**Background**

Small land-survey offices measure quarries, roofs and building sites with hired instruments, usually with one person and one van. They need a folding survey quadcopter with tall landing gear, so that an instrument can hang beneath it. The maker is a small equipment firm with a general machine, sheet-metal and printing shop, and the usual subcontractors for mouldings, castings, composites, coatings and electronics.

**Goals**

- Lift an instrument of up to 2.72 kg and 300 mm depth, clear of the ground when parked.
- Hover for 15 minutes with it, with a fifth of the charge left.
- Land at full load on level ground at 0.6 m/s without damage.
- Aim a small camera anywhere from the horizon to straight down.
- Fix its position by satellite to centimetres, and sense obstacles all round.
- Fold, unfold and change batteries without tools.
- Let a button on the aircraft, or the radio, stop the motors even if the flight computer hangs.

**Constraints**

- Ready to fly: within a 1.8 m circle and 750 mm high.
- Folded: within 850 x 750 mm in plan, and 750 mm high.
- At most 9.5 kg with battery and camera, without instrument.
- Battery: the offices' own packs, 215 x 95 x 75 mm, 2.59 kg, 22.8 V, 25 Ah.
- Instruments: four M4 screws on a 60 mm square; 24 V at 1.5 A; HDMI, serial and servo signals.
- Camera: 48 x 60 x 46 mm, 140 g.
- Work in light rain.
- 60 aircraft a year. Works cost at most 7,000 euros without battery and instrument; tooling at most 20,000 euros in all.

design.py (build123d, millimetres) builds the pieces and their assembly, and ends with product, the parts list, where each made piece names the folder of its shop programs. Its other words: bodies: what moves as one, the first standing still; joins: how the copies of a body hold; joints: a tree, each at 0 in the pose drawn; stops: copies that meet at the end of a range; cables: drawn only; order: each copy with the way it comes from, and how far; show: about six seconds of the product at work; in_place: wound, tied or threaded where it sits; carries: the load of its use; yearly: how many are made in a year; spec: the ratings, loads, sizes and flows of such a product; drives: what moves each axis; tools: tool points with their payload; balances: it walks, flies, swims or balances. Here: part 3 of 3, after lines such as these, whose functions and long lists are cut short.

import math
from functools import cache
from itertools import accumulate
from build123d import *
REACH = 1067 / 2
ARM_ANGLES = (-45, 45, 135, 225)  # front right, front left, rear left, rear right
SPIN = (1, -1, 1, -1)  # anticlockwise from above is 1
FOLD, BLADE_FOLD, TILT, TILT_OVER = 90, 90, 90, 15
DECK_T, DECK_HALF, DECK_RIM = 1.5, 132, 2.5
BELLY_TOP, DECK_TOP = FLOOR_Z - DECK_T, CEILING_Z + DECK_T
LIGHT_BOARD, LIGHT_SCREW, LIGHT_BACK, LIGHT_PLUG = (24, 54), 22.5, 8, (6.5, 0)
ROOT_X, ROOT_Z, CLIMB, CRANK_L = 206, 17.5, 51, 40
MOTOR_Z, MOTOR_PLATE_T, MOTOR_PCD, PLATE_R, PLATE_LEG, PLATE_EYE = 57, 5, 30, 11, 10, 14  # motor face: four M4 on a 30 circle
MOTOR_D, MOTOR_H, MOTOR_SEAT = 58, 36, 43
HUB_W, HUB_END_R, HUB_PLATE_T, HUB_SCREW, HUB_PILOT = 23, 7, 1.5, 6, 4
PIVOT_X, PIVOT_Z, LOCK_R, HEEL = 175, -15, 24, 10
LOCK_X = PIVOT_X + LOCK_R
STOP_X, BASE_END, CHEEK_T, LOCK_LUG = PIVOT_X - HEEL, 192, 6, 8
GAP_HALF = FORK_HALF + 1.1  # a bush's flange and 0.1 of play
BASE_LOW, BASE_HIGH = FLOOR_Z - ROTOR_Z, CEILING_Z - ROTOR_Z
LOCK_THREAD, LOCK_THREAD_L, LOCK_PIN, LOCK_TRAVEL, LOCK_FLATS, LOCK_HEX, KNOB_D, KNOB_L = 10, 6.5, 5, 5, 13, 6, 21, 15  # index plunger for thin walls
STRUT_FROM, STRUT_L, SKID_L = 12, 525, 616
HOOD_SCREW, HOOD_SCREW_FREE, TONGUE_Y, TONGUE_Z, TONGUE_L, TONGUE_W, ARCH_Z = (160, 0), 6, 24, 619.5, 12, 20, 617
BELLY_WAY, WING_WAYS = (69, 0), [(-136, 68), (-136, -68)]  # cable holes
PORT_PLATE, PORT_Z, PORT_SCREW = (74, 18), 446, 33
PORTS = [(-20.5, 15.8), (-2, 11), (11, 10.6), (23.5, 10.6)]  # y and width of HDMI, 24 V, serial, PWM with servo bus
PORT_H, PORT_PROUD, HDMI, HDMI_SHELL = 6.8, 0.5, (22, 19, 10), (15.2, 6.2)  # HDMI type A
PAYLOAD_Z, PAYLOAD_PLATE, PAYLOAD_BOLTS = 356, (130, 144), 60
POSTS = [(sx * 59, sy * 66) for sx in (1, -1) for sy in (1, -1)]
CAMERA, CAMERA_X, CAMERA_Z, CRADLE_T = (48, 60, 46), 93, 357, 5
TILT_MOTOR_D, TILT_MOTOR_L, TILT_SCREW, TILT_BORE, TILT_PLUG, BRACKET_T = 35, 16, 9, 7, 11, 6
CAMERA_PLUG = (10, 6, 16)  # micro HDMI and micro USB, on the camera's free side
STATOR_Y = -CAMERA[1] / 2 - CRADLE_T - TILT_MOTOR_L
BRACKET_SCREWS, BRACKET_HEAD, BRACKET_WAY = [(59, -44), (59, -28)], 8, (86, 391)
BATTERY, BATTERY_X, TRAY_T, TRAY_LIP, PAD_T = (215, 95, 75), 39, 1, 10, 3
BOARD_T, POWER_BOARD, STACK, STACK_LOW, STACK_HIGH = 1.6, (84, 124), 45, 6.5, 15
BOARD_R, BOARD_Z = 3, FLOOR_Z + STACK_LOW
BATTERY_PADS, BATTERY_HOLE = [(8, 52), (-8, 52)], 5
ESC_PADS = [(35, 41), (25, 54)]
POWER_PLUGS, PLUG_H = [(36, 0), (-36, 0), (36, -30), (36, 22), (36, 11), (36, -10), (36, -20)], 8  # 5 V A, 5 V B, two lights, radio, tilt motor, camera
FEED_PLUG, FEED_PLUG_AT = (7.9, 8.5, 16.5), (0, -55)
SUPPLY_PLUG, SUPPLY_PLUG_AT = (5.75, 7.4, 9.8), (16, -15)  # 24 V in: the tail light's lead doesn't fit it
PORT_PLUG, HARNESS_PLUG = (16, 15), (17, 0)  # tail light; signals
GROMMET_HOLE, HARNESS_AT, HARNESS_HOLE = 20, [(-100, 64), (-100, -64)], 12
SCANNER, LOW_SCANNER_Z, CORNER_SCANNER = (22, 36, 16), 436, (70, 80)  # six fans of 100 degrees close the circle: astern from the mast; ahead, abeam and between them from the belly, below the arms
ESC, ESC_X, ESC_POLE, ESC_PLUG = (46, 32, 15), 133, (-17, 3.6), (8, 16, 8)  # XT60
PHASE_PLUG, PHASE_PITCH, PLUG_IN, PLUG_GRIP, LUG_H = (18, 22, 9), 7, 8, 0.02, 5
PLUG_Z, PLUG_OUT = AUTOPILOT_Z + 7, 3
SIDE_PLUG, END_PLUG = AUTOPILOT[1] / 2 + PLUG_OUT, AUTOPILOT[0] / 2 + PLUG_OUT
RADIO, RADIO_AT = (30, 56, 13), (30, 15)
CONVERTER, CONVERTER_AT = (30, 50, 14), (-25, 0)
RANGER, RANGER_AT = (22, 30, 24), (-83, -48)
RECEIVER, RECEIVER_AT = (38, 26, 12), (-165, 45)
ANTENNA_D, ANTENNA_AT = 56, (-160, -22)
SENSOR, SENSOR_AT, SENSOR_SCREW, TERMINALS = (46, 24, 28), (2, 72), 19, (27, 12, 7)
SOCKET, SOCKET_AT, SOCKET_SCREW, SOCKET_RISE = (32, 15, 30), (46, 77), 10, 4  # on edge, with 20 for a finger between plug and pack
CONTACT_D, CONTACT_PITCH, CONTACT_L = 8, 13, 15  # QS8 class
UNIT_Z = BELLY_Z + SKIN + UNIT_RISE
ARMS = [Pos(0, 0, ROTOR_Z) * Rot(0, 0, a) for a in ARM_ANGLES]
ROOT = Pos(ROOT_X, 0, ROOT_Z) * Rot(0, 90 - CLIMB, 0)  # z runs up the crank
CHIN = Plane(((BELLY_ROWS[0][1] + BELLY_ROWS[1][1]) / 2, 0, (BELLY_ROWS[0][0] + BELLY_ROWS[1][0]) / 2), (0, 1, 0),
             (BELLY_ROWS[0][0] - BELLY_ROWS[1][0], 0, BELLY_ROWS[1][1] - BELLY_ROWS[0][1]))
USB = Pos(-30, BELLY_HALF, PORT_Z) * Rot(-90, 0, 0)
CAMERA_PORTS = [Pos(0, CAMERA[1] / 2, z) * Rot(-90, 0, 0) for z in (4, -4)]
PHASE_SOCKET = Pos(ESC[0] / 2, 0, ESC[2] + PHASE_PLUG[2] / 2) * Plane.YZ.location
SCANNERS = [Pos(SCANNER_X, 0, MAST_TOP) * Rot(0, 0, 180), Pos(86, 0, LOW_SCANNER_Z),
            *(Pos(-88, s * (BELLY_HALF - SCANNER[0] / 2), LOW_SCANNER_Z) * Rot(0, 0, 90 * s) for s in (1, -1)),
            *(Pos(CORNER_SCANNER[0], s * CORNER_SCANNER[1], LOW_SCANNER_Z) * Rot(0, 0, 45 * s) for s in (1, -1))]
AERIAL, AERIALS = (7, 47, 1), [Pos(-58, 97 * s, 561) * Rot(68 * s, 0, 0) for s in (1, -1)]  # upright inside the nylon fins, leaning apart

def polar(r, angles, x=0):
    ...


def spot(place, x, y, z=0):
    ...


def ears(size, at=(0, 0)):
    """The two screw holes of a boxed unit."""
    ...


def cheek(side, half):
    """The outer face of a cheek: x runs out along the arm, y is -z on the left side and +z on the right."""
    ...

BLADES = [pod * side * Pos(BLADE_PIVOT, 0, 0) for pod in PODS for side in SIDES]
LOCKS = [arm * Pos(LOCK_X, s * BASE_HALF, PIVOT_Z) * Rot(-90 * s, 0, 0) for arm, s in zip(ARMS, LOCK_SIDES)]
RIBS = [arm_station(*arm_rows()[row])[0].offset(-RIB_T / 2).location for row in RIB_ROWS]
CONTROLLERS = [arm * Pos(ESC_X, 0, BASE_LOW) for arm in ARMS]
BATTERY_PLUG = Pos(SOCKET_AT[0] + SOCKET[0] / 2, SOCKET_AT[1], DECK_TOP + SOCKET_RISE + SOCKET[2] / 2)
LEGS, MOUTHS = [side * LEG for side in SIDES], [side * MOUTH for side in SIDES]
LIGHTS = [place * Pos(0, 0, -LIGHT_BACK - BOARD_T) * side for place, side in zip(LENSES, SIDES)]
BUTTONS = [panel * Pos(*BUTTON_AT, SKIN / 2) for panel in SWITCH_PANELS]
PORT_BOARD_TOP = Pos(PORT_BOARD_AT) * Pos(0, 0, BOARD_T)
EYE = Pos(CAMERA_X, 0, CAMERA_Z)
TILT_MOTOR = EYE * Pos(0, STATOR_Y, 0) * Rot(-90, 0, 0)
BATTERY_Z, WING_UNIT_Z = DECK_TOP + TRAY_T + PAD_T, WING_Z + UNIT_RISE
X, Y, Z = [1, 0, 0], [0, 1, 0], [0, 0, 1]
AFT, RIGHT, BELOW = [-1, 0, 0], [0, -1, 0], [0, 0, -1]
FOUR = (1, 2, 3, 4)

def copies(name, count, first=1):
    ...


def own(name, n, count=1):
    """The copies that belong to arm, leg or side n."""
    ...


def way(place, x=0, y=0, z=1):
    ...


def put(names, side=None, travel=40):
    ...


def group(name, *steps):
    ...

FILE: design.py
def blades_of(n):
    return own("Anticlockwise blade" if SPIN[n - 1] == 1 else "Clockwise blade", (n + 1) // 2, 2)


def ribs_of(n):
    return [f"Inner arm rib-{n}", f"Outer arm rib-{n}"]


def stator_of(n):
    return [f"Motor base-{n}", f"Motor windings-{n}", *own("Motor bearing", n, 2)]


def bell_of(n):
    return [f"Motor bell-{n}", f"Motor magnets-{n}", f"Motor collar-{n}"]


def arm_bodies(n):
    return {f"arm {n}": [f"Root fitting-{n}", f"Upper arm shell-{n}", f"Lower arm shell-{n}", f"Motor plate-{n}", f"Pod ring-{n}", *stator_of(n), *own("Hinge bush", n, 2),
                         *own("Spigot screw", n, 2), *own("Motor screw", n, 4), *ribs_of(n)],
            f"lock {n}": [f"Lock pin-{n}"],
            f"rotor {n}": [*bell_of(n), f"Propeller hub-{n}", f"Hub plate-{n}", *own("Hub screw", n, 2), *own("Blade screw", n, 2), *own("Blade washer", n, 4), *own("Wave washer", n, 2),
                           *own("Blade nut washer", n, 2), *own("Blade nut", n, 2)],
            **{f"blade {n}{letter}": [blade] for letter, blade in zip("ab", blades_of(n))}}


def stowed(n):
    return {f"blade {n}a": BLADE_FOLD, f"blade {n}b": -BLADE_FOLD, f"lock {n}": LOCK_TRAVEL}


def arm_joints(n):
    arm, lock = ARMS[n - 1], LOCKS[n - 1]
    return [{"name": f"lock {n}", "type": "slide", "on": "frame", "moves": f"lock {n}", "at": spot(lock, 0, 0), "axis": way(lock), "range": [0, LOCK_TRAVEL]},
            {"name": f"fold {n}", "type": "hinge", "on": "frame", "moves": f"arm {n}", "at": spot(arm, PIVOT_X, 0, PIVOT_Z), "axis": way(arm, 0, 1, 0), "range": [0, FOLD],
             "after": {f"rotor {n}": 90, **stowed(n)}, "holds_by": [f"Lock pin-{n}", f"Root fitting-{n}"]},
            {"name": f"rotor {n}", "type": "hinge", "on": f"arm {n}", "moves": f"rotor {n}", "at": spot(arm, REACH, 0, MOTOR_Z - MOTOR_H / 2), "axis": Z},
            *({"name": f"blade {n}{letter}", "type": "hinge", "on": f"rotor {n}", "moves": f"blade {n}{letter}", "at": spot(place, 0, 0), "axis": Z,
               "range": [-BLADE_FOLD, BLADE_FOLD], "holds_by": [washer, blade]}  # a wave washer presses them together
              for letter, place, washer, blade in zip("ab", BLADES[2 * n - 2:], own("Blade washer", n, 4)[1::2], blades_of(n)))]


def arm_steps(n):
    """The arm is welded, painted and built aside. Its slack leads are plugged in while it is held before the hinge base; then it is pinned."""
    arm, out, back = ARMS[n - 1], way(LOCKS[n - 1]), way(LOCKS[n - 1], z=-1)
    left, right = way(arm, 0, 1, 0), way(arm, 0, -1, 0)
    return [group(f"fitting {n}", put(f"Root fitting-{n}"), put(f"Hinge bush-{2 * n - 1}", left), put(f"Hinge bush-{2 * n}", right)),
            group(f"arm {n}", put(f"Lower arm shell-{n}"), put(f"Motor plate-{n}", Z), *(put(rib, way(arm * place, -1, 0, 0)) for rib, place in zip(ribs_of(n), RIBS)),
                  put(f"Upper arm shell-{n}", Z, 80), put(f"@fitting {n}", way(arm * ROOT, z=-1), 60),
                  put(f"Spigot screw-{2 * n - 1}", way(arm * ROOT, 1, 0, 0)), put(f"Spigot screw-{2 * n}", way(arm * ROOT, -1, 0, 0)), put(f"Pod ring-{n}", BELOW),
                  put(stator_of(n) + bell_of(n), BELOW, 60), put(own("Motor screw", n, 4), Z, 50)),
            put(f"Phase plug-{n}", way(arm, 1, 0, 0), 70), put(f"@arm {n}", way(arm, 1, 0, 0), 60), put(f"Hinge pin-{n}", out, 65), put(f"Pivot washer-{n}", back, 15), put(f"Pivot nut-{n}", back, 15),
            put([f"Lock barrel-{n}", f"Lock pin-{n}"], out, 20), put(f"Guide screw-{2 * n - 1}", left, 12), put(f"Guide screw-{2 * n}", right, 12)]


def propeller_steps(n):
    """On the bench, the two screws stand head down in a nest and all else is threaded over them. The propeller is balanced before it goes on."""
    washers = own("Blade washer", n, 4)
    return [group(f"propeller {n}", put(f"Hub plate-{n}"), put(own("Blade screw", n, 2), BELOW), put(own("Wave washer", n, 2), Z), put(washers[1::2], Z), put(blades_of(n), Z),
                  put(washers[::2], Z), put(f"Propeller hub-{n}", Z), put(own("Blade nut washer", n, 2), Z), put(own("Blade nut", n, 2), Z)),
            put(f"@propeller {n}", BELOW), put(own("Hub screw", n, 2), BELOW)]


def panel_steps(n):
    out, inside, panel = (RIGHT, Y, "Light panel-1") if n == 1 else (Y, RIGHT, "Left light panel-1")
    return [group(f"light board {n}", put(f"Light board-{n}"), put(f"Light plug-{n}", inside)),
            group(f"light {n}", put(panel), put("Red lens-1" if n == 1 else "Blue lens-1", out), put(f"@light board {n}", inside), put(own("Light screw", n, 2), inside)),
            group(f"switch {n}", put(f"Switch panel-{n}"), put("Safety button-1" if n == 1 else "Buzzer-1", out), put(f"Panel nut-{n}", inside)),
            put(f"@light {n}", Z, 80), put(f"@switch {n}", Z, 80)]


def leg_steps(n):
    leg = LEGS[n - 1]
    fore, aft = way(leg, 1, 0, 0), way(leg, -1, 0, 0)
    return [group(f"leg {n}", put(f"Tee-{n}"), put(f"Skid-{n}", fore, SKID_L), put(f"Skid cap-{2 * n - 1}", fore, 70), put(f"Skid cap-{2 * n}", aft, 70), put(f"Strut-{n}", way(leg), 70),
                  put(f"Cross bolt-{n}", way(leg, 0, 1, 0), 60), put(f"Cross nut-{n}", way(leg, 0, -1, 0)),
                  put(f"Tee washer-{2 * n - 1}", aft), put(f"Tee screw-{n}", aft), put(f"Tee washer-{2 * n}", fore), put(f"Tee nut-{n}", fore)),
            put(f"@leg {n}", way(leg, z=-1), 70), put(f"Cross bolt-{n + 2}", AFT, 50), put(f"Cross nut-{n + 2}", X, 20), put(f"Pinch screw-{n}", fore, 30)]


def cable(d, colour, *corners, place=Pos(), body="frame"):
    """A cable from corner to corner, bent at 3.3 diameters."""
    points = [Vector(spot(place, *c)) for c in corners]
    ways = [(b - a).normalized() for a, b in zip(points, points[1:])]
    through = [(points[0], ways[0])]
    for p, a, b in zip(points[1:], ways, ways[1:]):
        leg = 3.3 * d * math.tan(math.radians(a.get_angle(b)) / 2)
        through += [(p - a * leg, a)] * ((p - a * leg - through[-1][0]).dot(a) > 1) + [(p + b * leg, b)]
    through = through[:-1] if (points[-1] - through[-1][0]).dot(ways[-1]) < 1 else through
    return {"d": d, "finish": f"{colour} rubber", "through": [[body, list(p), list(w)] for p, w in through + [(points[-1], ways[-1])]]}


def twin(colour, *corners, d=1.3):
    """A lead with its black return beside it."""
    points = [Vector(c) for c in corners]
    ways = [(b - a).normalized() for a, b in zip(points, points[1:])]
    aside = [(Vector(X) if abs(ways[0].Z) > 0.9 else ways[0].cross(Vector(Z))) * d / 2]
    for a, b in zip(ways, ways[1:] + ways[-1:]):
        aside.append(aside[-1] - a * aside[-1].dot(a + b) / a.dot(a + b))
    return [cable(d, shade, *(p + step * s for p, step in zip(points, aside))) for s, shade in ((1, colour), (-1, "black"))]


def arch(d, colour, start, end, z):
    """A cable that rises from one plug, runs level at z and drops into another."""
    return cable(d, colour, start, (*start[:2], z), (*end[:2], z), end)


def arm_cables(n):
    arm, esc = ARMS[n - 1], CONTROLLERS[n - 1]
    sx, sy = (math.copysign(1, v) for v in spot(arm, 1, 0)[:2])
    feeds = [arch(4, colour, (sx * x, sy * y, BOARD_Z + BOARD_T), spot(esc, ESC_POLE[0], s * sx * sy * ESC_POLE[1], ESC[2] + ESC_PLUG[2]), 497)
             for (x, y), s, colour in zip(ESC_PADS, (-1, 1), ("red", "black"))]
    signal = spot(esc, 7.5, 0, ESC[2])
    phases = []
    for s in (-1, 0, 1):  # close over the hinge pin, where the fold takes 14 mm of lead; the waves in the arm give 39
        y = 4.2 * s
        run = [("frame", spot(Pos(ESC_X, 0, BASE_LOW) * PHASE_SOCKET, PHASE_PITCH * s, 0, PHASE_PLUG[0]), X),
               *((f"arm {n}", spot(ROOT, 0, y, w), way(ROOT)) for w in (12, CRANK_L)),
               *((f"arm {n}", spot(rib, 0, y), way(rib)) for rib in RIBS),
               *((f"arm {n}", (x, y, z), X) for x, z in ((315, 88), (365, 53), (410, 83), (458, 49), (REACH - 28, MOTOR_Z - 3.5)))]
        phases.append({"d": 4, "finish": "black rubber", "through": [[body, spot(arm, *p), way(arm, *w)] for body, p, w in run]})
    return feeds + phases + twin("white", (35 * sx, SIDE_PLUG * sy, PLUG_Z), (35 * sx, 35 * sy, PLUG_Z), (*signal[:2], PLUG_Z), signal)


def unit_plug(size, at, z, end, x=0):
    return at[0] + x, at[1] + end * (size[1] / 2 - 5), z + size[2]


def side_plug(x, side, y=30):
    """The first two corners of a lead from a plug in the flight controller's flank."""
    return (x, side * SIDE_PLUG, PLUG_Z), (x, side * y, PLUG_Z)


def supply_cables():
    """Pack, plug, socket, main switch and power board; the switch's leads from button and radio, and its sensor's."""
    nose, (x, y, z), (sx, sy) = BATTERY_X + BATTERY[0] / 2, BATTERY_PLUG.position, SENSOR_AT
    under, flank, tab = DECK_TOP - TERMINALS[2], sy - TERMINALS[1] / 2, spot(BUTTONS[0], 0, 0, -18)
    stop = unit_plug(RADIO, RADIO_AT, UNIT_Z, 1, -2)
    out = []
    for s, colour, pad in zip((1, -1), ("red", "black"), BATTERY_PADS):
        pole = z + s * CONTACT_PITCH / 2
        out += [cable(6, colour, (nose, 32, pole + 4), (nose + 22, 32, pole + 4), (nose + 22, y - 4, pole), (x + SOCKET[0] + 10, y, pole), (x + SOCKET[0], y, pole)),
                cable(6, colour, (x - SOCKET[0], y, pole), (sx + SENSOR[0] / 2, y, pole)),
                cable(6, colour, (sx + pad[0], sy, under), (sx + pad[0], sy, 512), (*pad, 482), (*pad, BOARD_Z + BOARD_T))]
    return [*out, *twin("white", *side_plug(5, 1), (5, 52, under + 2), (5, flank, under + 2)),
            *twin("yellow", tab, (tab[0], -100, tab[2]), (-80, -80, 521), (-80, 30, 521), (-6, 54, 521), (-6, 60, under + 2), (-6, flank, under + 2)),
            *twin("yellow", stop, (*stop[:2], 454), (50, 30, 454), (50, 30, 514), (11, 56, under + 2), (11, flank, under + 2))]

def camera_cables():
    """They leave by the belly's grommet, which passes their plugs."""
    (x, y), (wx, wz), top = BELLY_WAY, BRACKET_WAY, BOARD_Z + BOARD_T + PLUG_H
    tilt, feed, video = POWER_PLUGS[5], POWER_PLUGS[6], unit_plug(RADIO, RADIO_AT, UNIT_Z, 1, 6)
    out = []
    for s, start in ((1, [(END_PLUG, -12, PLUG_Z), (56, -12, PLUG_Z), (x + 4, y - 2, PLUG_Z)]), (-1, [(*tilt, top), (*tilt, 484), (x + 1, y - 4, 484)])):
        out.append(cable(2, "dark grey", *start, (*start[-1][:2], 402), (wx + 1.5 * s, -40, wz), (wx + 1.5 * s, -70, wz),
                         (CAMERA_X + 1.5 * s, -70, CAMERA_Z + TILT_PLUG), (CAMERA_X + 1.5 * s, STATOR_Y, CAMERA_Z + TILT_PLUG)))
    for k, (port, start) in enumerate(zip(CAMERA_PORTS, ([video, (*video[:2], 448), (x + 1, y + 3, 448)], [(*feed, top), (*feed, 484), (54, -16, 484), (x - 2, y, 452)]))):
        lead = cable(2, "black", *start, (*start[-1][:2], 406), (start[-1][0], 66, 406), (start[-1][0], 66, 396))
        lead["through"].append(["camera", spot(EYE * port, 0, 0, CAMERA_PLUG[2]), RIGHT])  # a free loop that ends on the tilt axis
        out.append(lead)
    return out


def wing_cables():
    """RTK receiver, compass, mast scanner and the radio's antennas."""
    (hx, hy), scanner = HARNESS_AT[0], spot(SCANNERS[0], -SCANNER[0] / 2, 0, SCANNER[2] / 2)
    receiver, compass = unit_plug(RECEIVER, RECEIVER_AT, WING_UNIT_Z, 1), spot(Pos(*ANTENNA_AT, WING_UNIT_Z) * Rot(0, 0, -62), ANTENNA_D / 2, 0, 5)
    out = []
    for s, start, aerial, (px, py) in zip((1, -1), ([receiver, (*receiver[:2], 664.5)], [compass]), AERIALS, POSTS[2:]):
        (x, y), coax = WING_WAYS[0], unit_plug(RADIO, RADIO_AT, UNIT_Z, s, -6)
        out += [*twin("dark grey", *start, (x, s * y, compass[2]), (x, s * y, 628), (-112, 94 * s, 604), (-92, 82 * s, 562), (hx, s * (hy + 1.8), 548), (hx, s * (hy + 1.8), 512),
                      (-70, 12 * s, PLUG_Z), (-END_PLUG, 12 * s, PLUG_Z)),
                cable(1.4, "black", spot(aerial, 0, 0, AERIAL[2]), spot(aerial, 0, 0, 12), (px, py, 548), (px, py, 516), (-54, 30 * s, 508), (-54, 30 * s, 455), (*coax[:2], 455), coax)]
    return [*out, *twin("dark grey", scanner, (-104, 0, scanner[2]), (-104, 34, scanner[2]), (hx, hy - 1.8, 548), (hx, hy - 1.8, 518), (-25, 36, 514), *side_plug(-25, 1, 28)[::-1]),
            cable(1.4, "black", (ANTENNA_AT[0], ANTENNA_AT[1] + ANTENNA_D / 2, WING_UNIT_Z + 6.5), (ANTENNA_AT[0], RECEIVER_AT[1] - RECEIVER[1] / 2, WING_UNIT_Z + 6.5))]


def frame_cables():
    board = BOARD_Z + BOARD_T
    plugs = [(x, y, board + PLUG_H) for x, y in POWER_PLUGS]
    ports = [spot(PORT_BOARD_TOP, *at, h) for at, h in ((SUPPLY_PLUG_AT, SUPPLY_PLUG[2]), (PORT_PLUG, PLUG_H), (HARNESS_PLUG, PLUG_H))]
    out = []
    for s, start, light, place, scanner in zip((1, -1), plugs, plugs[2:], LIGHTS, SCANNERS[2:]):
        lamp, eye = spot(place, *LIGHT_PLUG, -PLUG_H), spot(scanner, -SCANNER[0] / 2, -12 * s, SCANNER[2] - 2)
        out += [*twin("red", start, (*start[:2], 486), (56 * s, 0, 486), (56 * s, 0, PLUG_Z), (END_PLUG * s, 0, PLUG_Z)),
                *twin("red", light, (*light[:2], 484), (45, -36 * s, 484), (45, -84 * s, 484), (lamp[0], -98 * s, lamp[2]), lamp),
                *twin("dark grey", *side_plug(-15, s), (-15, 44 * s, 510), (-44, 50 * s, 507), (eye[0], 30 * s, 494), (eye[0], 30 * s, 455), (eye[0], 68 * s, 455), (eye[0], 74 * s, eye[2]), eye)]
    feed, outlet = (unit_plug(CONVERTER, CONVERTER_AT, UNIT_Z, end) for end in (-1, 1))
    radio, hdmi, radio_feed = (unit_plug(RADIO, RADIO_AT, UNIT_Z, end, x) for end, x in ((-1, 5), (-1, 0), (1, 2)))
    ranger, buzzer = (RANGER_AT[0] - 4, RANGER_AT[1] + 12), spot(BUTTONS[1], 0, 0, -18)
    ahead, usb = spot(SCANNERS[1], -SCANNER[0] / 2, 15, 4), spot(USB, 0, 0, -18)
    left, right = ([(62, 30 * s, LOW_SCANNER_Z + 14), *(spot(place, x, -12 * s, 14) for x in (-23, -SCANNER[0] / 2))] for s, place in zip((1, -1), SCANNERS[4:]))
    return [*out, *twin("red", (*FEED_PLUG_AT, board + FEED_PLUG[2]), (*FEED_PLUG_AT, 494), (-6, -74, 494), (-50, -66, 478), (-48, -22, 478), (-48, -22, 450), (*feed[:2], 450), feed, d=1.8),
            *twin("red", outlet, (*outlet[:2], 448), (-48, 14, 452), (*ports[0][:2], 468), ports[0], d=1.8),
            *twin("yellow", buzzer, (buzzer[0], 100, buzzer[2]), (-20, 60, 515), (-5, 40, 515), *side_plug(-5, 1)[::-1]),
            *twin("white", *side_plug(-25, -1), (-40, -30, 512), (-60, -18, 512), (ports[2][0], 0, 490), (*ports[2][:2], 476), ports[2]),
            *twin("white", *side_plug(-5, -1), (-5, -40, 516), (*ranger, 517), (*ranger, UNIT_Z + RANGER[2])),
            *twin("white", (END_PLUG, 12, PLUG_Z), (60, 12, PLUG_Z), (56, 6, 452), (*radio[:2], 452), radio),
            *twin("red", plugs[4], (*plugs[4][:2], 486), (50, 14, 486), (50, 14, 451), (*radio_feed[:2], 451), radio_feed),
            *twin("dark grey", *side_plug(25, 1), (30, 34, 508), (62, 20, 508), (62, *ahead[1:]), ahead),
            *twin("dark grey", *side_plug(25, -1), (30, -34, 508), (62, -30, 508), *right),
            *twin("dark grey", *side_plug(15, -1), (20, -36, 514), (54, -24, 514), (62, 30, 514), *left),
            *twin("white", ports[1], (*ports[1][:2], 456), (-80, 20, 456), (-80, 20, 434), spot(CHIN.location, 0, 0, -14), spot(CHIN.location, 0, 0, -8)),
            cable(2, "black", *side_plug(15, 1), (24, 44, 509), (68, 36, 509), (68, 36, PORT_Z), (usb[0], 56, PORT_Z), usb),
            cable(2, "black", (HDMI[0] - DECK_HALF, PORTS[0][0], PORT_Z), (-80, PORTS[0][0], PORT_Z), (-45, hdmi[1], 447), (-10, hdmi[1], 449), (16, -18, 449), (*hdmi[:2], 449), hdmi)]


def made(material, finish, *names):
    return {name: {"folder": name.lower().replace(" ", "_"), "material": material, "finish": finish} for name in names}


def standard(size, *names, finish="stainless steel"):
    return {name: {"bought": size, "finish": finish} for name in names}


def unit(name, grams, finish="black plastic", material="ABS", threads=()):
    return {"bought": name, "grams": grams, "finish": finish, "material": material, **({"threads": list(threads)} if threads else {})}


def threads(d, pitch, spots, z0, z1, male=False, place=Pos()):
    return [{"male": male, "d": d, "pitch": pitch, "from": spot(place, x, y, z0), "to": spot(place, x, y, z1)} for x, y in spots]


MIDDLE = [(0, 0)]
CARBON, BLACK = "#26282e paint", "black anodised"
MOTOR = "brushless outrunner motor 5015, 465 KV, 22.8 V, 63 A, shaft 6, magnets N42SH, laminations 0.2"
GIMBAL = "hollow gimbal servo motor 2804 with encoder and driver, 5 V 1 A"
MAINS_PLUG = "anti-spark connector pair 8 mm, 150 A, 300 A peak"
PLUNGER = "index plunger M10x1 for thin walls, thread 6.5 long, pin 5, travel 5, spring 5 to 14 N, no rest position"
PIECES = {
    **made("aluminium 6061-T6", BLACK, "Leg socket", "Autopilot carrier", "Scanner plate"),
    **made("aluminium 7075-T6", BLACK, "Lower deck", "Upper deck", "Hinge base", "Root fitting", "Propeller hub", "Hub plate", "Strut", "Skid"),
    **made("aluminium 6061-T6", "aluminium", "Pod ring", "Port plate", "Payload post", "Damper post"),
    **made("aluminium 6061-T6", "grey anodised", "Payload plate", "Payload brace"),
    **made("aluminium 5052-H32", BLACK, "Battery tray"),
    **made("aluminium 5052-H32", CARBON, "Upper arm shell", "Lower arm shell", "Inner arm rib", "Outer arm rib", "Motor plate"),
    **made("PA12", CARBON, "Body shell", "Battery hood", "Belly housing"),
    **made("PA12", "#a9acb2 paint", "Top cover", "Scanner mast"),
    **made("PA12", "black plastic", "End wall", "Light panel", "Left light panel", "Switch panel", "Tee", "Camera bracket", "Camera cradle"),
    **made("foam", "#3a3a42 plastic", "Skid cap", "Battery pad", "Autopilot pad"),
    **made("PETG", "#d8dcff plastic", "Tail lens"),
    **made("FR4", "green plastic", "Power board", "Port board", "Light board"),
    "Red lens": {"folder": "side_lens", "material": "PETG", "finish": "#d8284a plastic"},
    "Blue lens": {"folder": "side_lens", "material": "PETG", "finish": "#2f62d8 plastic"},
    "Motor base": unit(MOTOR, 30, BLACK, "aluminium 7075", threads(4, 0.7, polar(MOTOR_PCD / 2, ARM_ANGLES), 0, 6)),
    "Motor windings": unit(MOTOR, 115, "copper", "copper on silicon steel"),
    "Motor bearing": unit(MOTOR, 4, "steel", "bearing steel"),
    "Motor bell": unit(MOTOR, 66, "grey anodised", "aluminium and steel", threads(3, 0.5, polar(HUB_SCREW, (90, 270)), MOTOR_SEAT, MOTOR_SEAT - 7)),
    "Motor magnets": unit(MOTOR, 30, "nickel", "neodymium"),
    "Motor collar": unit(MOTOR, 0.6, "steel", "stainless steel"),
    "Anticlockwise blade": unit("folding carbon propeller blade 18.5 x 6.3 inch, anticlockwise", 22, CARBON, "carbon fibre"),
    "Clockwise blade": unit("folding carbon propeller blade 18.5 x 6.3 inch, clockwise", 22, CARBON, "carbon fibre"),
    "Speed controller": unit("field-oriented brushless speed controller 6S, 80 A, limits set to 63 A a phase and 6,400 rpm, with heat sink", 70, "blue anodised", "aluminium",
                             threads(3, 0.5, ears(ESC), 0, LUG_H)),
    "Controller plug": unit("keyed plug XT60, 30 A, 60 A peak", 3.5, "yellow plastic", "PA6"),
    "Phase plug": unit("keyed and latched motor plug, three 4 mm contacts, 45 A, 90 A peak", 6, material="PA6"),
    "Camera plug": unit("moulded plug on the camera's lead, micro HDMI or micro USB", 2),
    "USB socket": unit("USB-C panel socket 12 mm, on a lead", 5, threads=threads(12, 0.75, MIDDLE, 0, -12, True)),
    "Lock barrel": unit(PLUNGER, 7, "blackened steel", "steel", threads(LOCK_THREAD, 1, MIDDLE, 0, -LOCK_THREAD_L, True)),
    "Lock pin": unit(PLUNGER, 8, "black plastic", "hardened steel pin with a pa6 knob"),
    "Hinge pin": unit("shoulder screw 6 x 55, M5, ISO 7379, stainless", 16, "stainless steel", "stainless steel", threads(5, 0.8, MIDDLE, -1.6, -9.5, True)),
    "Guide screw": unit("button head screw M3 x 7 with nylon tip", 0.5, "stainless steel", "stainless steel", threads(3, 0.5, MIDDLE, 0, -CHEEK_T, True)),
    "Socket pin": unit("slotted spring pin ISO 8752 4 x 6, heavy duty, stainless", 0.4, "stainless steel", "stainless spring steel"),
    "Autopilot damper": unit("hollow silicone damper ball for 6 mm holes, 0.35 N/mm", 0.6, "blue rubber", "silicone"),
    "Post grommet": unit("silicone damping grommet for a 10 mm hole, bore 6", 0.7, "black rubber", "silicone"),
    "Flight controller": unit("flight controller with carrier, two IMUs, compasses and barometers, 5 V 3 W", 75, "orange plastic"),
    "Battery": unit("lithium polymer pack 6S HV, 22.8 V 25 Ah 15 C, with protection and thermistor", 2590, "#34507c plastic", "lithium polymer"),
    "Battery strap": {**unit("hook-and-loop strap 20 x 400", 7, "black fabric", "fabric"), "flexible": True},
    "Battery socket": unit(MAINS_PLUG + ", panel socket", 18, "yellow plastic", "PA6", threads(3, 0.5, polar(SOCKET_SCREW, (0, 180)), -SOCKET_RISE, 5.5 - SOCKET_RISE)),
    "Battery plug": unit(MAINS_PLUG + ", lead plug", 16, "yellow plastic", "PA6"),
    "Current sensor": unit("solid-state main switch with precharge, latching stop input, Hall current and voltage sensor, 200 A, 300 A peak", 55, threads=threads(3, 0.5, polar(SENSOR_SCREW, (0, 180)), 0, 6)),
    "RTK antenna": unit("two-band RTK patch antenna with compass", 50, "white plastic"),
    "RTK receiver": unit("RTK receiver 5 V 1 W", 22, "red anodised", "aluminium"),
    "Laser scanner": unit("solid-state laser scanner, fan of 100 degrees, 8 m, 5 V 0.6 W", 16),
    "Range finder": unit("laser range finder 100 m, 5 V 1 W", 22),
    "Radio": unit("control, telemetry and video radio 2.4 GHz, 5 V 4 W, works from 4.2 V", 40, "grey anodised", "aluminium"),
    "Radio antenna": unit("self-adhesive dipole antenna 2.4 GHz", 2, material="FR4"),
    "Payload converter": unit("buck-boost converter 18 to 27 V in, 24 V 2 A out", 35, "aluminium", "aluminium"),
    "Camera": unit("survey camera 5 V 2 W, HDMI", 140, threads=threads(3, 0.5, polar(TILT_SCREW, (90, 270)), -CAMERA[2] / 2, 6 - CAMERA[2] / 2)),
    "Tilt stator": unit(GIMBAL, 28, BLACK, "aluminium", threads(3, 0.5, polar(TILT_SCREW, (0, 180)), 0, 5)),
    "Tilt rotor": unit(GIMBAL, 18, BLACK, "aluminium", threads(3, 0.5, polar(TILT_SCREW, (0, 180)), TILT_MOTOR_L, TILT_MOTOR_L - 5)),
    "Safety button": unit("latching push switch 12 mm, sealed, 30 V 2 A", 6, "stainless steel", "stainless steel 304", threads(12, 0.75, MIDDLE, 0, -12, True)),
    "Buzzer": unit("panel buzzer 12 mm, 5 V", 5, threads=threads(12, 0.75, MIDDLE, 0, -12, True)),
    "Panel nut": unit("panel nut M12 x 0.75", 1.1, "nickel", "nickel brass", threads(12, 0.75, MIDDLE, 0, 3)),
    **{name: unit("keyed header with plug, JST PH, 2 ways", 0.3, "white plastic", "PA6") for name in ("Board plug", "Port plug", "Light plug")},
    "Feed plug": unit("latched header with plug, JST VH, 2 ways, 10 A", 1, "white plastic", "PA6"),
    "Supply plug": unit("keyed header with plug, JST XH, 2 ways, 3 A", 0.6, "white plastic", "PA6"),
    "Harness plug": unit("keyed header with plug, JST PH, 6 ways", 0.7, "white plastic", "PA6"),
    "Signal socket": unit("keyed side-entry header, JST PH, 4 ways", 0.3, "white plastic", "PA6"),
    "Payload socket": unit("XT30PW angled board socket, 15 A", 1.2, "yellow plastic", "PA6"),
    "HDMI socket": unit("HDMI socket on a lead, moulded body", 6, "nickel", "steel and PVC"),
    "Hinge bush": unit("flanged plain bush 6 x 8 x 4, flange 12, plastic", 0.2, "dark grey plastic", "filled pa6 with solid lubricant"),
    "Blade screw": unit("shoulder screw 5 x 16, M4, 12.9", 4.9, "blackened steel", "alloy steel 12.9", threads(4, 0.7, MIDDLE, -1.4, -8, True)),
    "Thumb screw": unit("captive knurled thumb screw M3 x 14, waisted shank, thread 5, with collar and locking patch, head 12 x 7.5", 3.7, "stainless steel", "stainless steel", threads(3, 0.5, MIDDLE, -9, -14, True)),
    "Spacer": unit("hexagon standoff M3 x 15, male-female, 5.5 across flats, aluminium", 1.1, "aluminium", "aluminium",
                   threads(3, 0.5, MIDDLE, 0, -6, True) + threads(3, 0.5, MIDDLE, STACK_HIGH, STACK_HIGH - 7)),
    "Payload damper": unit("silicone damping grommet for a 10 mm hole, bore 5", 1, "blue rubber", "silicone"),
    "Damper washer": unit("large or penny washer ISO7093 M5, 15 x 1, zinc steel", 1.2, "zinc steel", "mild steel"),  # wider than the deck's hole: a torn damper drops nothing
    "Camera grommet": unit("rubber grommet for a 20 mm hole, 20 x 15, 1.5 mm panel", 1.9, "black rubber", "rubber"),
    "Harness grommet": unit("rubber grommet for a 12 mm hole, 12 x 8, 1.5 mm panel", 0.8, "black rubber", "rubber"),
    **standard("ISO7380 M3x6", "Carrier screw", "Block screw", "Tray screw", "Cradle screw", "Post screw"),
    **standard("ISO7380 M3x8", "Deck screw", "Spigot screw", "Shell screw", "Cover screw", "Belly screw", "Payload screw", "Controller screw", "Bracket screw"),
    **standard("ISO7380 M3x10", "Stator screw", "Camera screw"),
    **standard("ISO7380 M3x12", "Mast screw"),
    **standard("ISO7380 M4x8", "Socket screw"),
    **standard("ISO7380 M4x10", "Motor screw"),
    **standard("ISO4762 M3x25", "Hub screw"),
    **standard("ISO4762 M3x40", "Cross bolt"),
    **standard("ISO4762 M4x16", "Pinch screw"),
    **standard("ISO4762 M4x25", "Tee screw"),
    **standard("TAPPING 2.9x9.5", "Scanner screw", "Board screw", "Wing screw", "Unit screw", "Panel screw"),
    **standard("TAPPING 2.9x13", "Collar screw"),
    **standard("TAPPING 2.2x9.5", "Light screw", "Port screw"),
    **standard("ISO10511 M3", "Cross nut"),
    **standard("ISO10511 M4", "Tee nut", "Blade nut"),
    **standard("ISO7040 M5", "Pivot nut"),
    **standard("ISO7089 M3", "Post washer"),
    **standard("ISO7089 M4", "Tee washer", "Blade nut washer"),
    **standard("ISO7089 M5", "Pivot washer"),
    **standard("DIN137 M5", "Wave washer"),
    **standard("CLINCH M3", "Upper clinch nut", "Lower clinch nut"),
    **standard("ISO4026 M3x12", "Post stud"),
    **standard("STANDOFF M3x8", "Standoff"),
    **standard("NYLON M5", "Blade washer", finish="white plastic"),
    **standard("INSERT M3x6", "Shell insert", "Hood insert", "Cover insert", "Bracket insert", "Mast insert", finish="brass"),
    **standard("LED 5", "Tail lamp", finish="clear"),
}
PIECES["Hinge base"]["threads"] = [t for s in (1, -1) for t in threads(LOCK_THREAD, 1, [(LOCK_X, -s * PIVOT_Z)], CHEEK_T, 0, place=cheek(s, GAP_HALF).location)]

product = {
    "name": "Folding survey quadcopter",
    "yearly": 60,
    "balances": True,
    "pieces": PIECES,
    "bodies": {"frame": ["Lower deck-1"], **{name: body for n in FOUR for name, body in arm_bodies(n).items()},
               "camera": ["Tilt rotor-1", "Camera cradle-1", "Camera-1", *copies("Cradle screw", 2), *copies("Camera screw", 2), *copies("Camera plug", 2)]},
    # Every thread in metal without a locknut or locking patch, the locks' barrels too, goes in with medium threadlocker.
    "joins": [
        # Laser welds with 5356 wire, in a jig that sets the motor's axis: a butt seam along the crease, and stitches through the skin into ribs and plate
        *([f"Lower arm shell-{n}", c, "weld"] for n in FOUR for c in (f"Upper arm shell-{n}", f"Motor plate-{n}", *ribs_of(n))),
        *([f"Upper arm shell-{n}", c, "weld"] for n in FOUR for c in ribs_of(n)),
        # Epoxy on abraded and primed faces
        *([f"{a}-{n}", f"{b}-{n}", "glue"] for n in FOUR for a, b in (("Pod ring", "Lower arm shell"), ("Upper arm shell", "Root fitting"), ("Lower arm shell", "Root fitting"))),
        *([c, f"Root fitting-{n}", "press"] for n in FOUR for c in own("Hinge bush", n, 2)),
        # Self-clinching, in the hardened grade for hard sheet: the sheet flows into their undercuts
        *([c, "Lower deck-1", "press"] for c in copies("Standoff", 4) + copies("Lower clinch nut", 4)),
        *([c, "Upper deck-1", "press"] for c in copies("Upper clinch nut", 7)),
        *([pin, holder, "press"] for k, pin in enumerate(copies("Socket pin", 8)) for holder in (f"Leg socket-{k // 2 % 2 + 1}", "Lower deck-1" if k < 4 else "Upper deck-1")),
        # The knurled inserts are melted in
        *([c, "Scanner mast-1", "press"] for c in copies("Mast insert", 4)),
        *([c, "Body shell-1", "press"] for c in copies("Shell insert", 2) + copies("Cover insert", 4)),
        *([c, "Camera bracket-1", "press"] for c in copies("Bracket insert", 2)),
        ["Hood insert-1", "Battery hood-1", "press"],
        # A plug's sprung contacts grip, and a hand pulls it
        ["Battery plug-1", "Battery socket-1", "press"], *([c, "Camera-1", "press"] for c in copies("Camera plug", 2)),
        *([f"{plug}-{n}", f"Speed controller-{n}", "press"] for n in FOUR for plug in ("Controller plug", "Phase plug")),
        *([c, "Lower deck-1", "snap"] for c in copies("Payload damper", 4)),
        *([c, "Upper deck-1", "snap"] for c in copies("Harness grommet", 4)),
        *([c, "Belly housing-1", "snap"] for c in ("Camera grommet-1", *copies("Post grommet", 4))),
        *([c, plate, "snap"] for c in copies("Autopilot damper", 4) for plate in copies("Autopilot carrier", 2)),
        ["Payload post-2", "Camera bracket-1", "clamp"],
        *([f"Strut-{n}", f"{holder}-{n}", "clamp"] for n in (1, 2) for holder in ("Leg socket", "Tee")),
        *([c, f"Skid-{n}", "glue"] for n in (1, 2) for c in (f"Tee-{n}", *own("Skid cap", n, 2))),
        ["Red lens-1", "Light panel-1", "glue"], ["Blue lens-1", "Left light panel-1", "glue"], ["Tail lamp-1", "Tail lens-1", "glue"],
        *([c, "Belly housing-1", "glue"] for c in ("Tail lens-1", "HDMI socket-1")), *([c, "Body shell-1", "glue"] for c in copies("Radio antenna", 2)),
        ["Autopilot pad-1", "Autopilot carrier-2", "glue"], ["Flight controller-1", "Autopilot pad-1", "glue"], ["Battery pad-1", "Battery tray-1", "glue"],  # adhesive tape
        *([c, "Battery-1", "tie"] for c in copies("Battery strap", 2)),  # drawn tight round pack and tray, closed by hook and loop
        # Header and plug are one piece; only the header is soldered
        *([c, "Power board-1", "solder"] for c in ("Feed plug-1", *copies("Board plug", 7))),
        *([c, "Port board-1", "solder"] for c in ("Harness plug-1", "Payload socket-1", "Supply plug-1", "Port plug-1", *copies("Signal socket", 2))),
        *([f"Light plug-{n}", f"Light board-{n}", "solder"] for n in (1, 2)),
    ],
    "joints": [*(joint for n in FOUR for joint in arm_joints(n)),
               {"name": "camera tilt", "type": "hinge", "on": "frame", "moves": "camera", "at": spot(TILT_MOTOR, 0, 0, TILT_MOTOR_L / 2), "axis": Y, "range": [-TILT_OVER, TILT + TILT_OVER]}],
    "stops": [{"joint": f"fold {n}", "at": at, "between": [f"Root fitting-{n}", f"Hinge base-{n}"]} for n in FOUR for at in (0, FOLD)],
    # 0.0205 N m an ampere of winding current: 32 A give 28 N of thrust at 4,500 rpm, 63 A give 56 N at 6,400; estimated from a like propeller
    "drives": [*({"joint": f"rotor {n}", "by": [f"Motor base-{n}", f"Motor bell-{n}"], "rated": 0.65, "peak": 1.3, "speed": 6400 * 6} for n in FOUR),
               {"joint": "camera tilt", "by": ["Tilt stator-1", "Tilt rotor-1"], "rated": 0.04, "peak": 0.07, "speed": 180}],
    "tools": [{"on": "Payload plate-1", "at": [0, 0, PAYLOAD_Z - DECK_T], "payload_kg": 2.72}],
    "carries": [{"on": ["Payload plate-1"], "newtons": 27}],
    # 22.8 V, 66 A in hover at full mass and 186 A for seconds: battery, plug, socket, main switch with current sensor, power board, in 8 AWG.
    #   Each rotor: power board, a 12 AWG pair and plug, its speed controller, a plug and three 12 AWG phase leads through hinge and arm. It has no encoder or brake,
    #   and no fuse, since a blown one would drop the aircraft. The controller measures the phase current and holds it to the motor's 63 A, which is 47 A from the pack;
    #   the 465 KV winding then needs 17 V, and so keeps full thrust on a spent pack.
    # 5 V: three regulators of 3 A on the power board, with a fuse before each regulator and another before each plug. No plug carries more than 1.8 A.
    #   A and B, either enough: a lead each to the flight controller, which feeds and reads current sensor, RTK receiver (coax to its antenna), the compass in that antenna,
    #   six scanners, range finder and buzzer, and has signal leads to four speed controllers, radio, tilt motor, port board and USB socket.
    #   B and C through diodes, either enough: radio (coax to two antennas), which takes the video of the camera and the HDMI socket.
    #   C alone has the leads that hang outside: tilt motor with its encoder, and camera. It also feeds both light boards.
    # 24 V, 2 A: 4 A fuse on the power board, payload converter, port board with the tail lamp and a 3 A fuse, XT30 socket.
    # Stop: the latching safety button and the radio's stop output each have a lead to the main switch, and cut the 22.8 V without the flight controller.
    #   The switch feeds its own logic from the pack's side. A stop also cuts the radio, so the switch holds it until the button is cycled.
    "cables": [c for n in FOUR for c in arm_cables(n)] + supply_cables() + camera_cables() + wing_cables() + frame_cables(),
    "order": [
        put("Lower deck-1"), put(copies("Standoff", 4), BELOW), put(copies("Lower clinch nut", 4) + copies("Payload damper", 4), Z),
        put(copies("Hinge base", 4) + copies("Leg socket", 2), Z), put(copies("Socket pin", 4), BELOW), put(copies("Deck screw", 16) + copies("Socket screw", 4), BELOW),
        put(copies("Damper washer", 4), BELOW), put(copies("Damper post", 4), BELOW), put(copies("Damper washer", 4, 5), Z), put(copies("Post washer", 4), Z), put(copies("Post screw", 4), Z),
        put(copies("Speed controller", 4), Z, 80), put(copies("Controller screw", 8), BELOW),
        group("power board", put("Power board-1"), put(["Feed plug-1", *copies("Board plug", 7)], Z)),
        group("autopilot mount", put("Autopilot carrier-1"), put(copies("Autopilot damper", 4), Z)),
        put("@power board", Z, 80), put(copies("Spacer", 4) + copies("Controller plug", 4), Z, 80), put("@autopilot mount", Z), put(copies("Carrier screw", 4), Z),
        put("Autopilot carrier-2", Z), put("Autopilot pad-1", Z), put("Flight controller-1", Z),
        put(copies("End wall", 2), Z, 80), *panel_steps(1), *panel_steps(2), put(copies("Panel screw", 12), BELOW),
        *(step for n in FOUR for step in arm_steps(n)),
        group("upper deck", put("Upper deck-1"), put(copies("Upper clinch nut", 7), BELOW), *(put(c, Z) for c in copies("Harness grommet", 4)),
              put(["Current sensor-1", "Battery socket-1"], Z), put(copies("Block screw", 4), BELOW)),
        put("@upper deck", Z, 70), put(copies("Socket pin", 4, 5), Z), put(copies("Deck screw", 16, 17) + copies("Socket screw", 4, 5), Z),
        *leg_steps(1), *leg_steps(2),
        group("scanner", put("Scanner mast-1"), put(copies("Mast insert", 4), BELOW), put("Laser scanner-1", Z), put(copies("Scanner screw", 2), Z)),
        group("shell", put("Body shell-1"), put(copies("Shell insert", 2), BELOW), put(copies("Cover insert", 4), Z), put("Scanner plate-1", AFT, 120), put("@scanner", AFT, 140),
              put(copies("Mast screw", 4), BELOW, 80), put(["RTK antenna-1", "RTK receiver-1"], Z), put(copies("Wing screw", 4), Z),
              *(put(f"Radio antenna-{n}", way(place)) for n, place in enumerate(AERIALS, 1)),
              {"put": ["Top cover-1"], "path": [[0, 0, 3], [-12, 0, 0], [-50, 0, 60]]}, put(copies("Cover screw", 4), Z)),
        put("@shell", Z, 100), put(copies("Shell screw", 2), BELOW, 90), put(copies("Shell screw", 2, 3), Z),
        group("port board", put("Port board-1"), put(["Harness plug-1", "Payload socket-1", "Supply plug-1", "Port plug-1", *copies("Signal socket", 2)], Z)),
        group("belly", put("Belly housing-1"), put("Camera grommet-1", Z), *(put(c, Z) for c in copies("Post grommet", 4)), put("Tail lens-1", way(CHIN.location)), put("Tail lamp-1", way(CHIN.location, z=-1), 60),
              put("USB socket-1", Y), put("Panel nut-3", RIGHT, 20),
              *({"put": [f"Laser scanner-{n}"], "path": [way(place, -6, 0, 0), [0, 0, 40]]} for n, place in enumerate(SCANNERS[1:], 2)),
              put(["Radio-1", "Payload converter-1", "Range finder-1"], Z, 60), put(copies("Unit screw", 6) + copies("Scanner screw", 10, 3), Z, 60),
              {"put": ["@port board"], "path": [[8, 0, 0], [0, 0, 40]]}, put(copies("Board screw", 2), Z), put("HDMI socket-1", AFT), put("Port plate-1", AFT), put(copies("Port screw", 2), AFT)),
        put("@belly", BELOW, 120), put(copies("Belly screw", 4), BELOW, 60),
        group("camera", put("Camera bracket-1"), put(copies("Bracket insert", 2), Z), put(["Tilt stator-1", "Tilt rotor-1"], Y), put(copies("Stator screw", 2), RIGHT), put("Camera cradle-1", Y, 60),
              put(copies("Cradle screw", 2), Y, 60), put("Camera-1", Y, 60), put(copies("Camera screw", 2), BELOW), put("Payload brace-1", Z), put(copies("Bracket screw", 2), Z)),
        put(copies("Post stud", 4), BELOW), put("@camera", BELOW, 80), put(copies("Payload post", 4), BELOW, 70), put("Collar screw-1", RIGHT), put(copies("Camera plug", 2), Y, 15),
        put("Payload plate-1", BELOW), put(copies("Payload screw", 4), BELOW),
        *(step for n in FOUR for step in propeller_steps(n)),  # before there is any supply
        # The leads of shell, belly and main switch are plugged in through the service opening; then the tray shuts it
        {"put": ["Battery tray-1"], "path": [[0, 0, 3], [45, 0, 0], [0, 0, 150]]}, put(copies("Tray screw", 4), Z), {"put": ["Battery pad-1"], "path": [[0, 0, 10], [45, 0, 0], [0, 0, 150]]},
        {"put": ["Battery-1"], "path": [[0, 0, 6.5], [45, 0, 0], [0, 0, 150]]}, {"put": copies("Battery strap", 2), "in_place": "threaded"}, put("Battery plug-1", X, CONTACT_L + 5),
        group("hood", put("Battery hood-1"), put("Hood insert-1", BELOW)),
        {"put": ["@hood"], "path": [[TONGUE_L + 2, 0, 0], [0, 0, 150]]}, put("Thumb screw-1", BELOW),  # with the main switch off
    ],
    "show": [{"light": True, "seconds": 0.4},
             {"move": {**{f"rotor {n}": 1800 * hand for n, hand in zip(FOUR, SPIN)}, "camera tilt": TILT}, "seconds": 2, "steady": True},
             {"move": {**{f"rotor {n}": 3240 * hand + 90 for n, hand in zip(FOUR, SPIN)}, "camera tilt": 0}, "seconds": 1.8, "steady": True},
             {"move": {joint: value for n in FOUR for joint, value in stowed(n).items()}, "seconds": 0.8},
             {"move": {f"fold {n}": FOLD for n in FOUR}, "seconds": 1.5},
             {"move": {f"lock {n}": 0 for n in FOUR}, "seconds": 0.2}],
    "spec": {"grams": 5480 + 2590 + 220, "volts": 22.8, "loads": [{"on": f"Motor plate-{n}", "newtons": 56, "way": Z} for n in FOUR]},
}
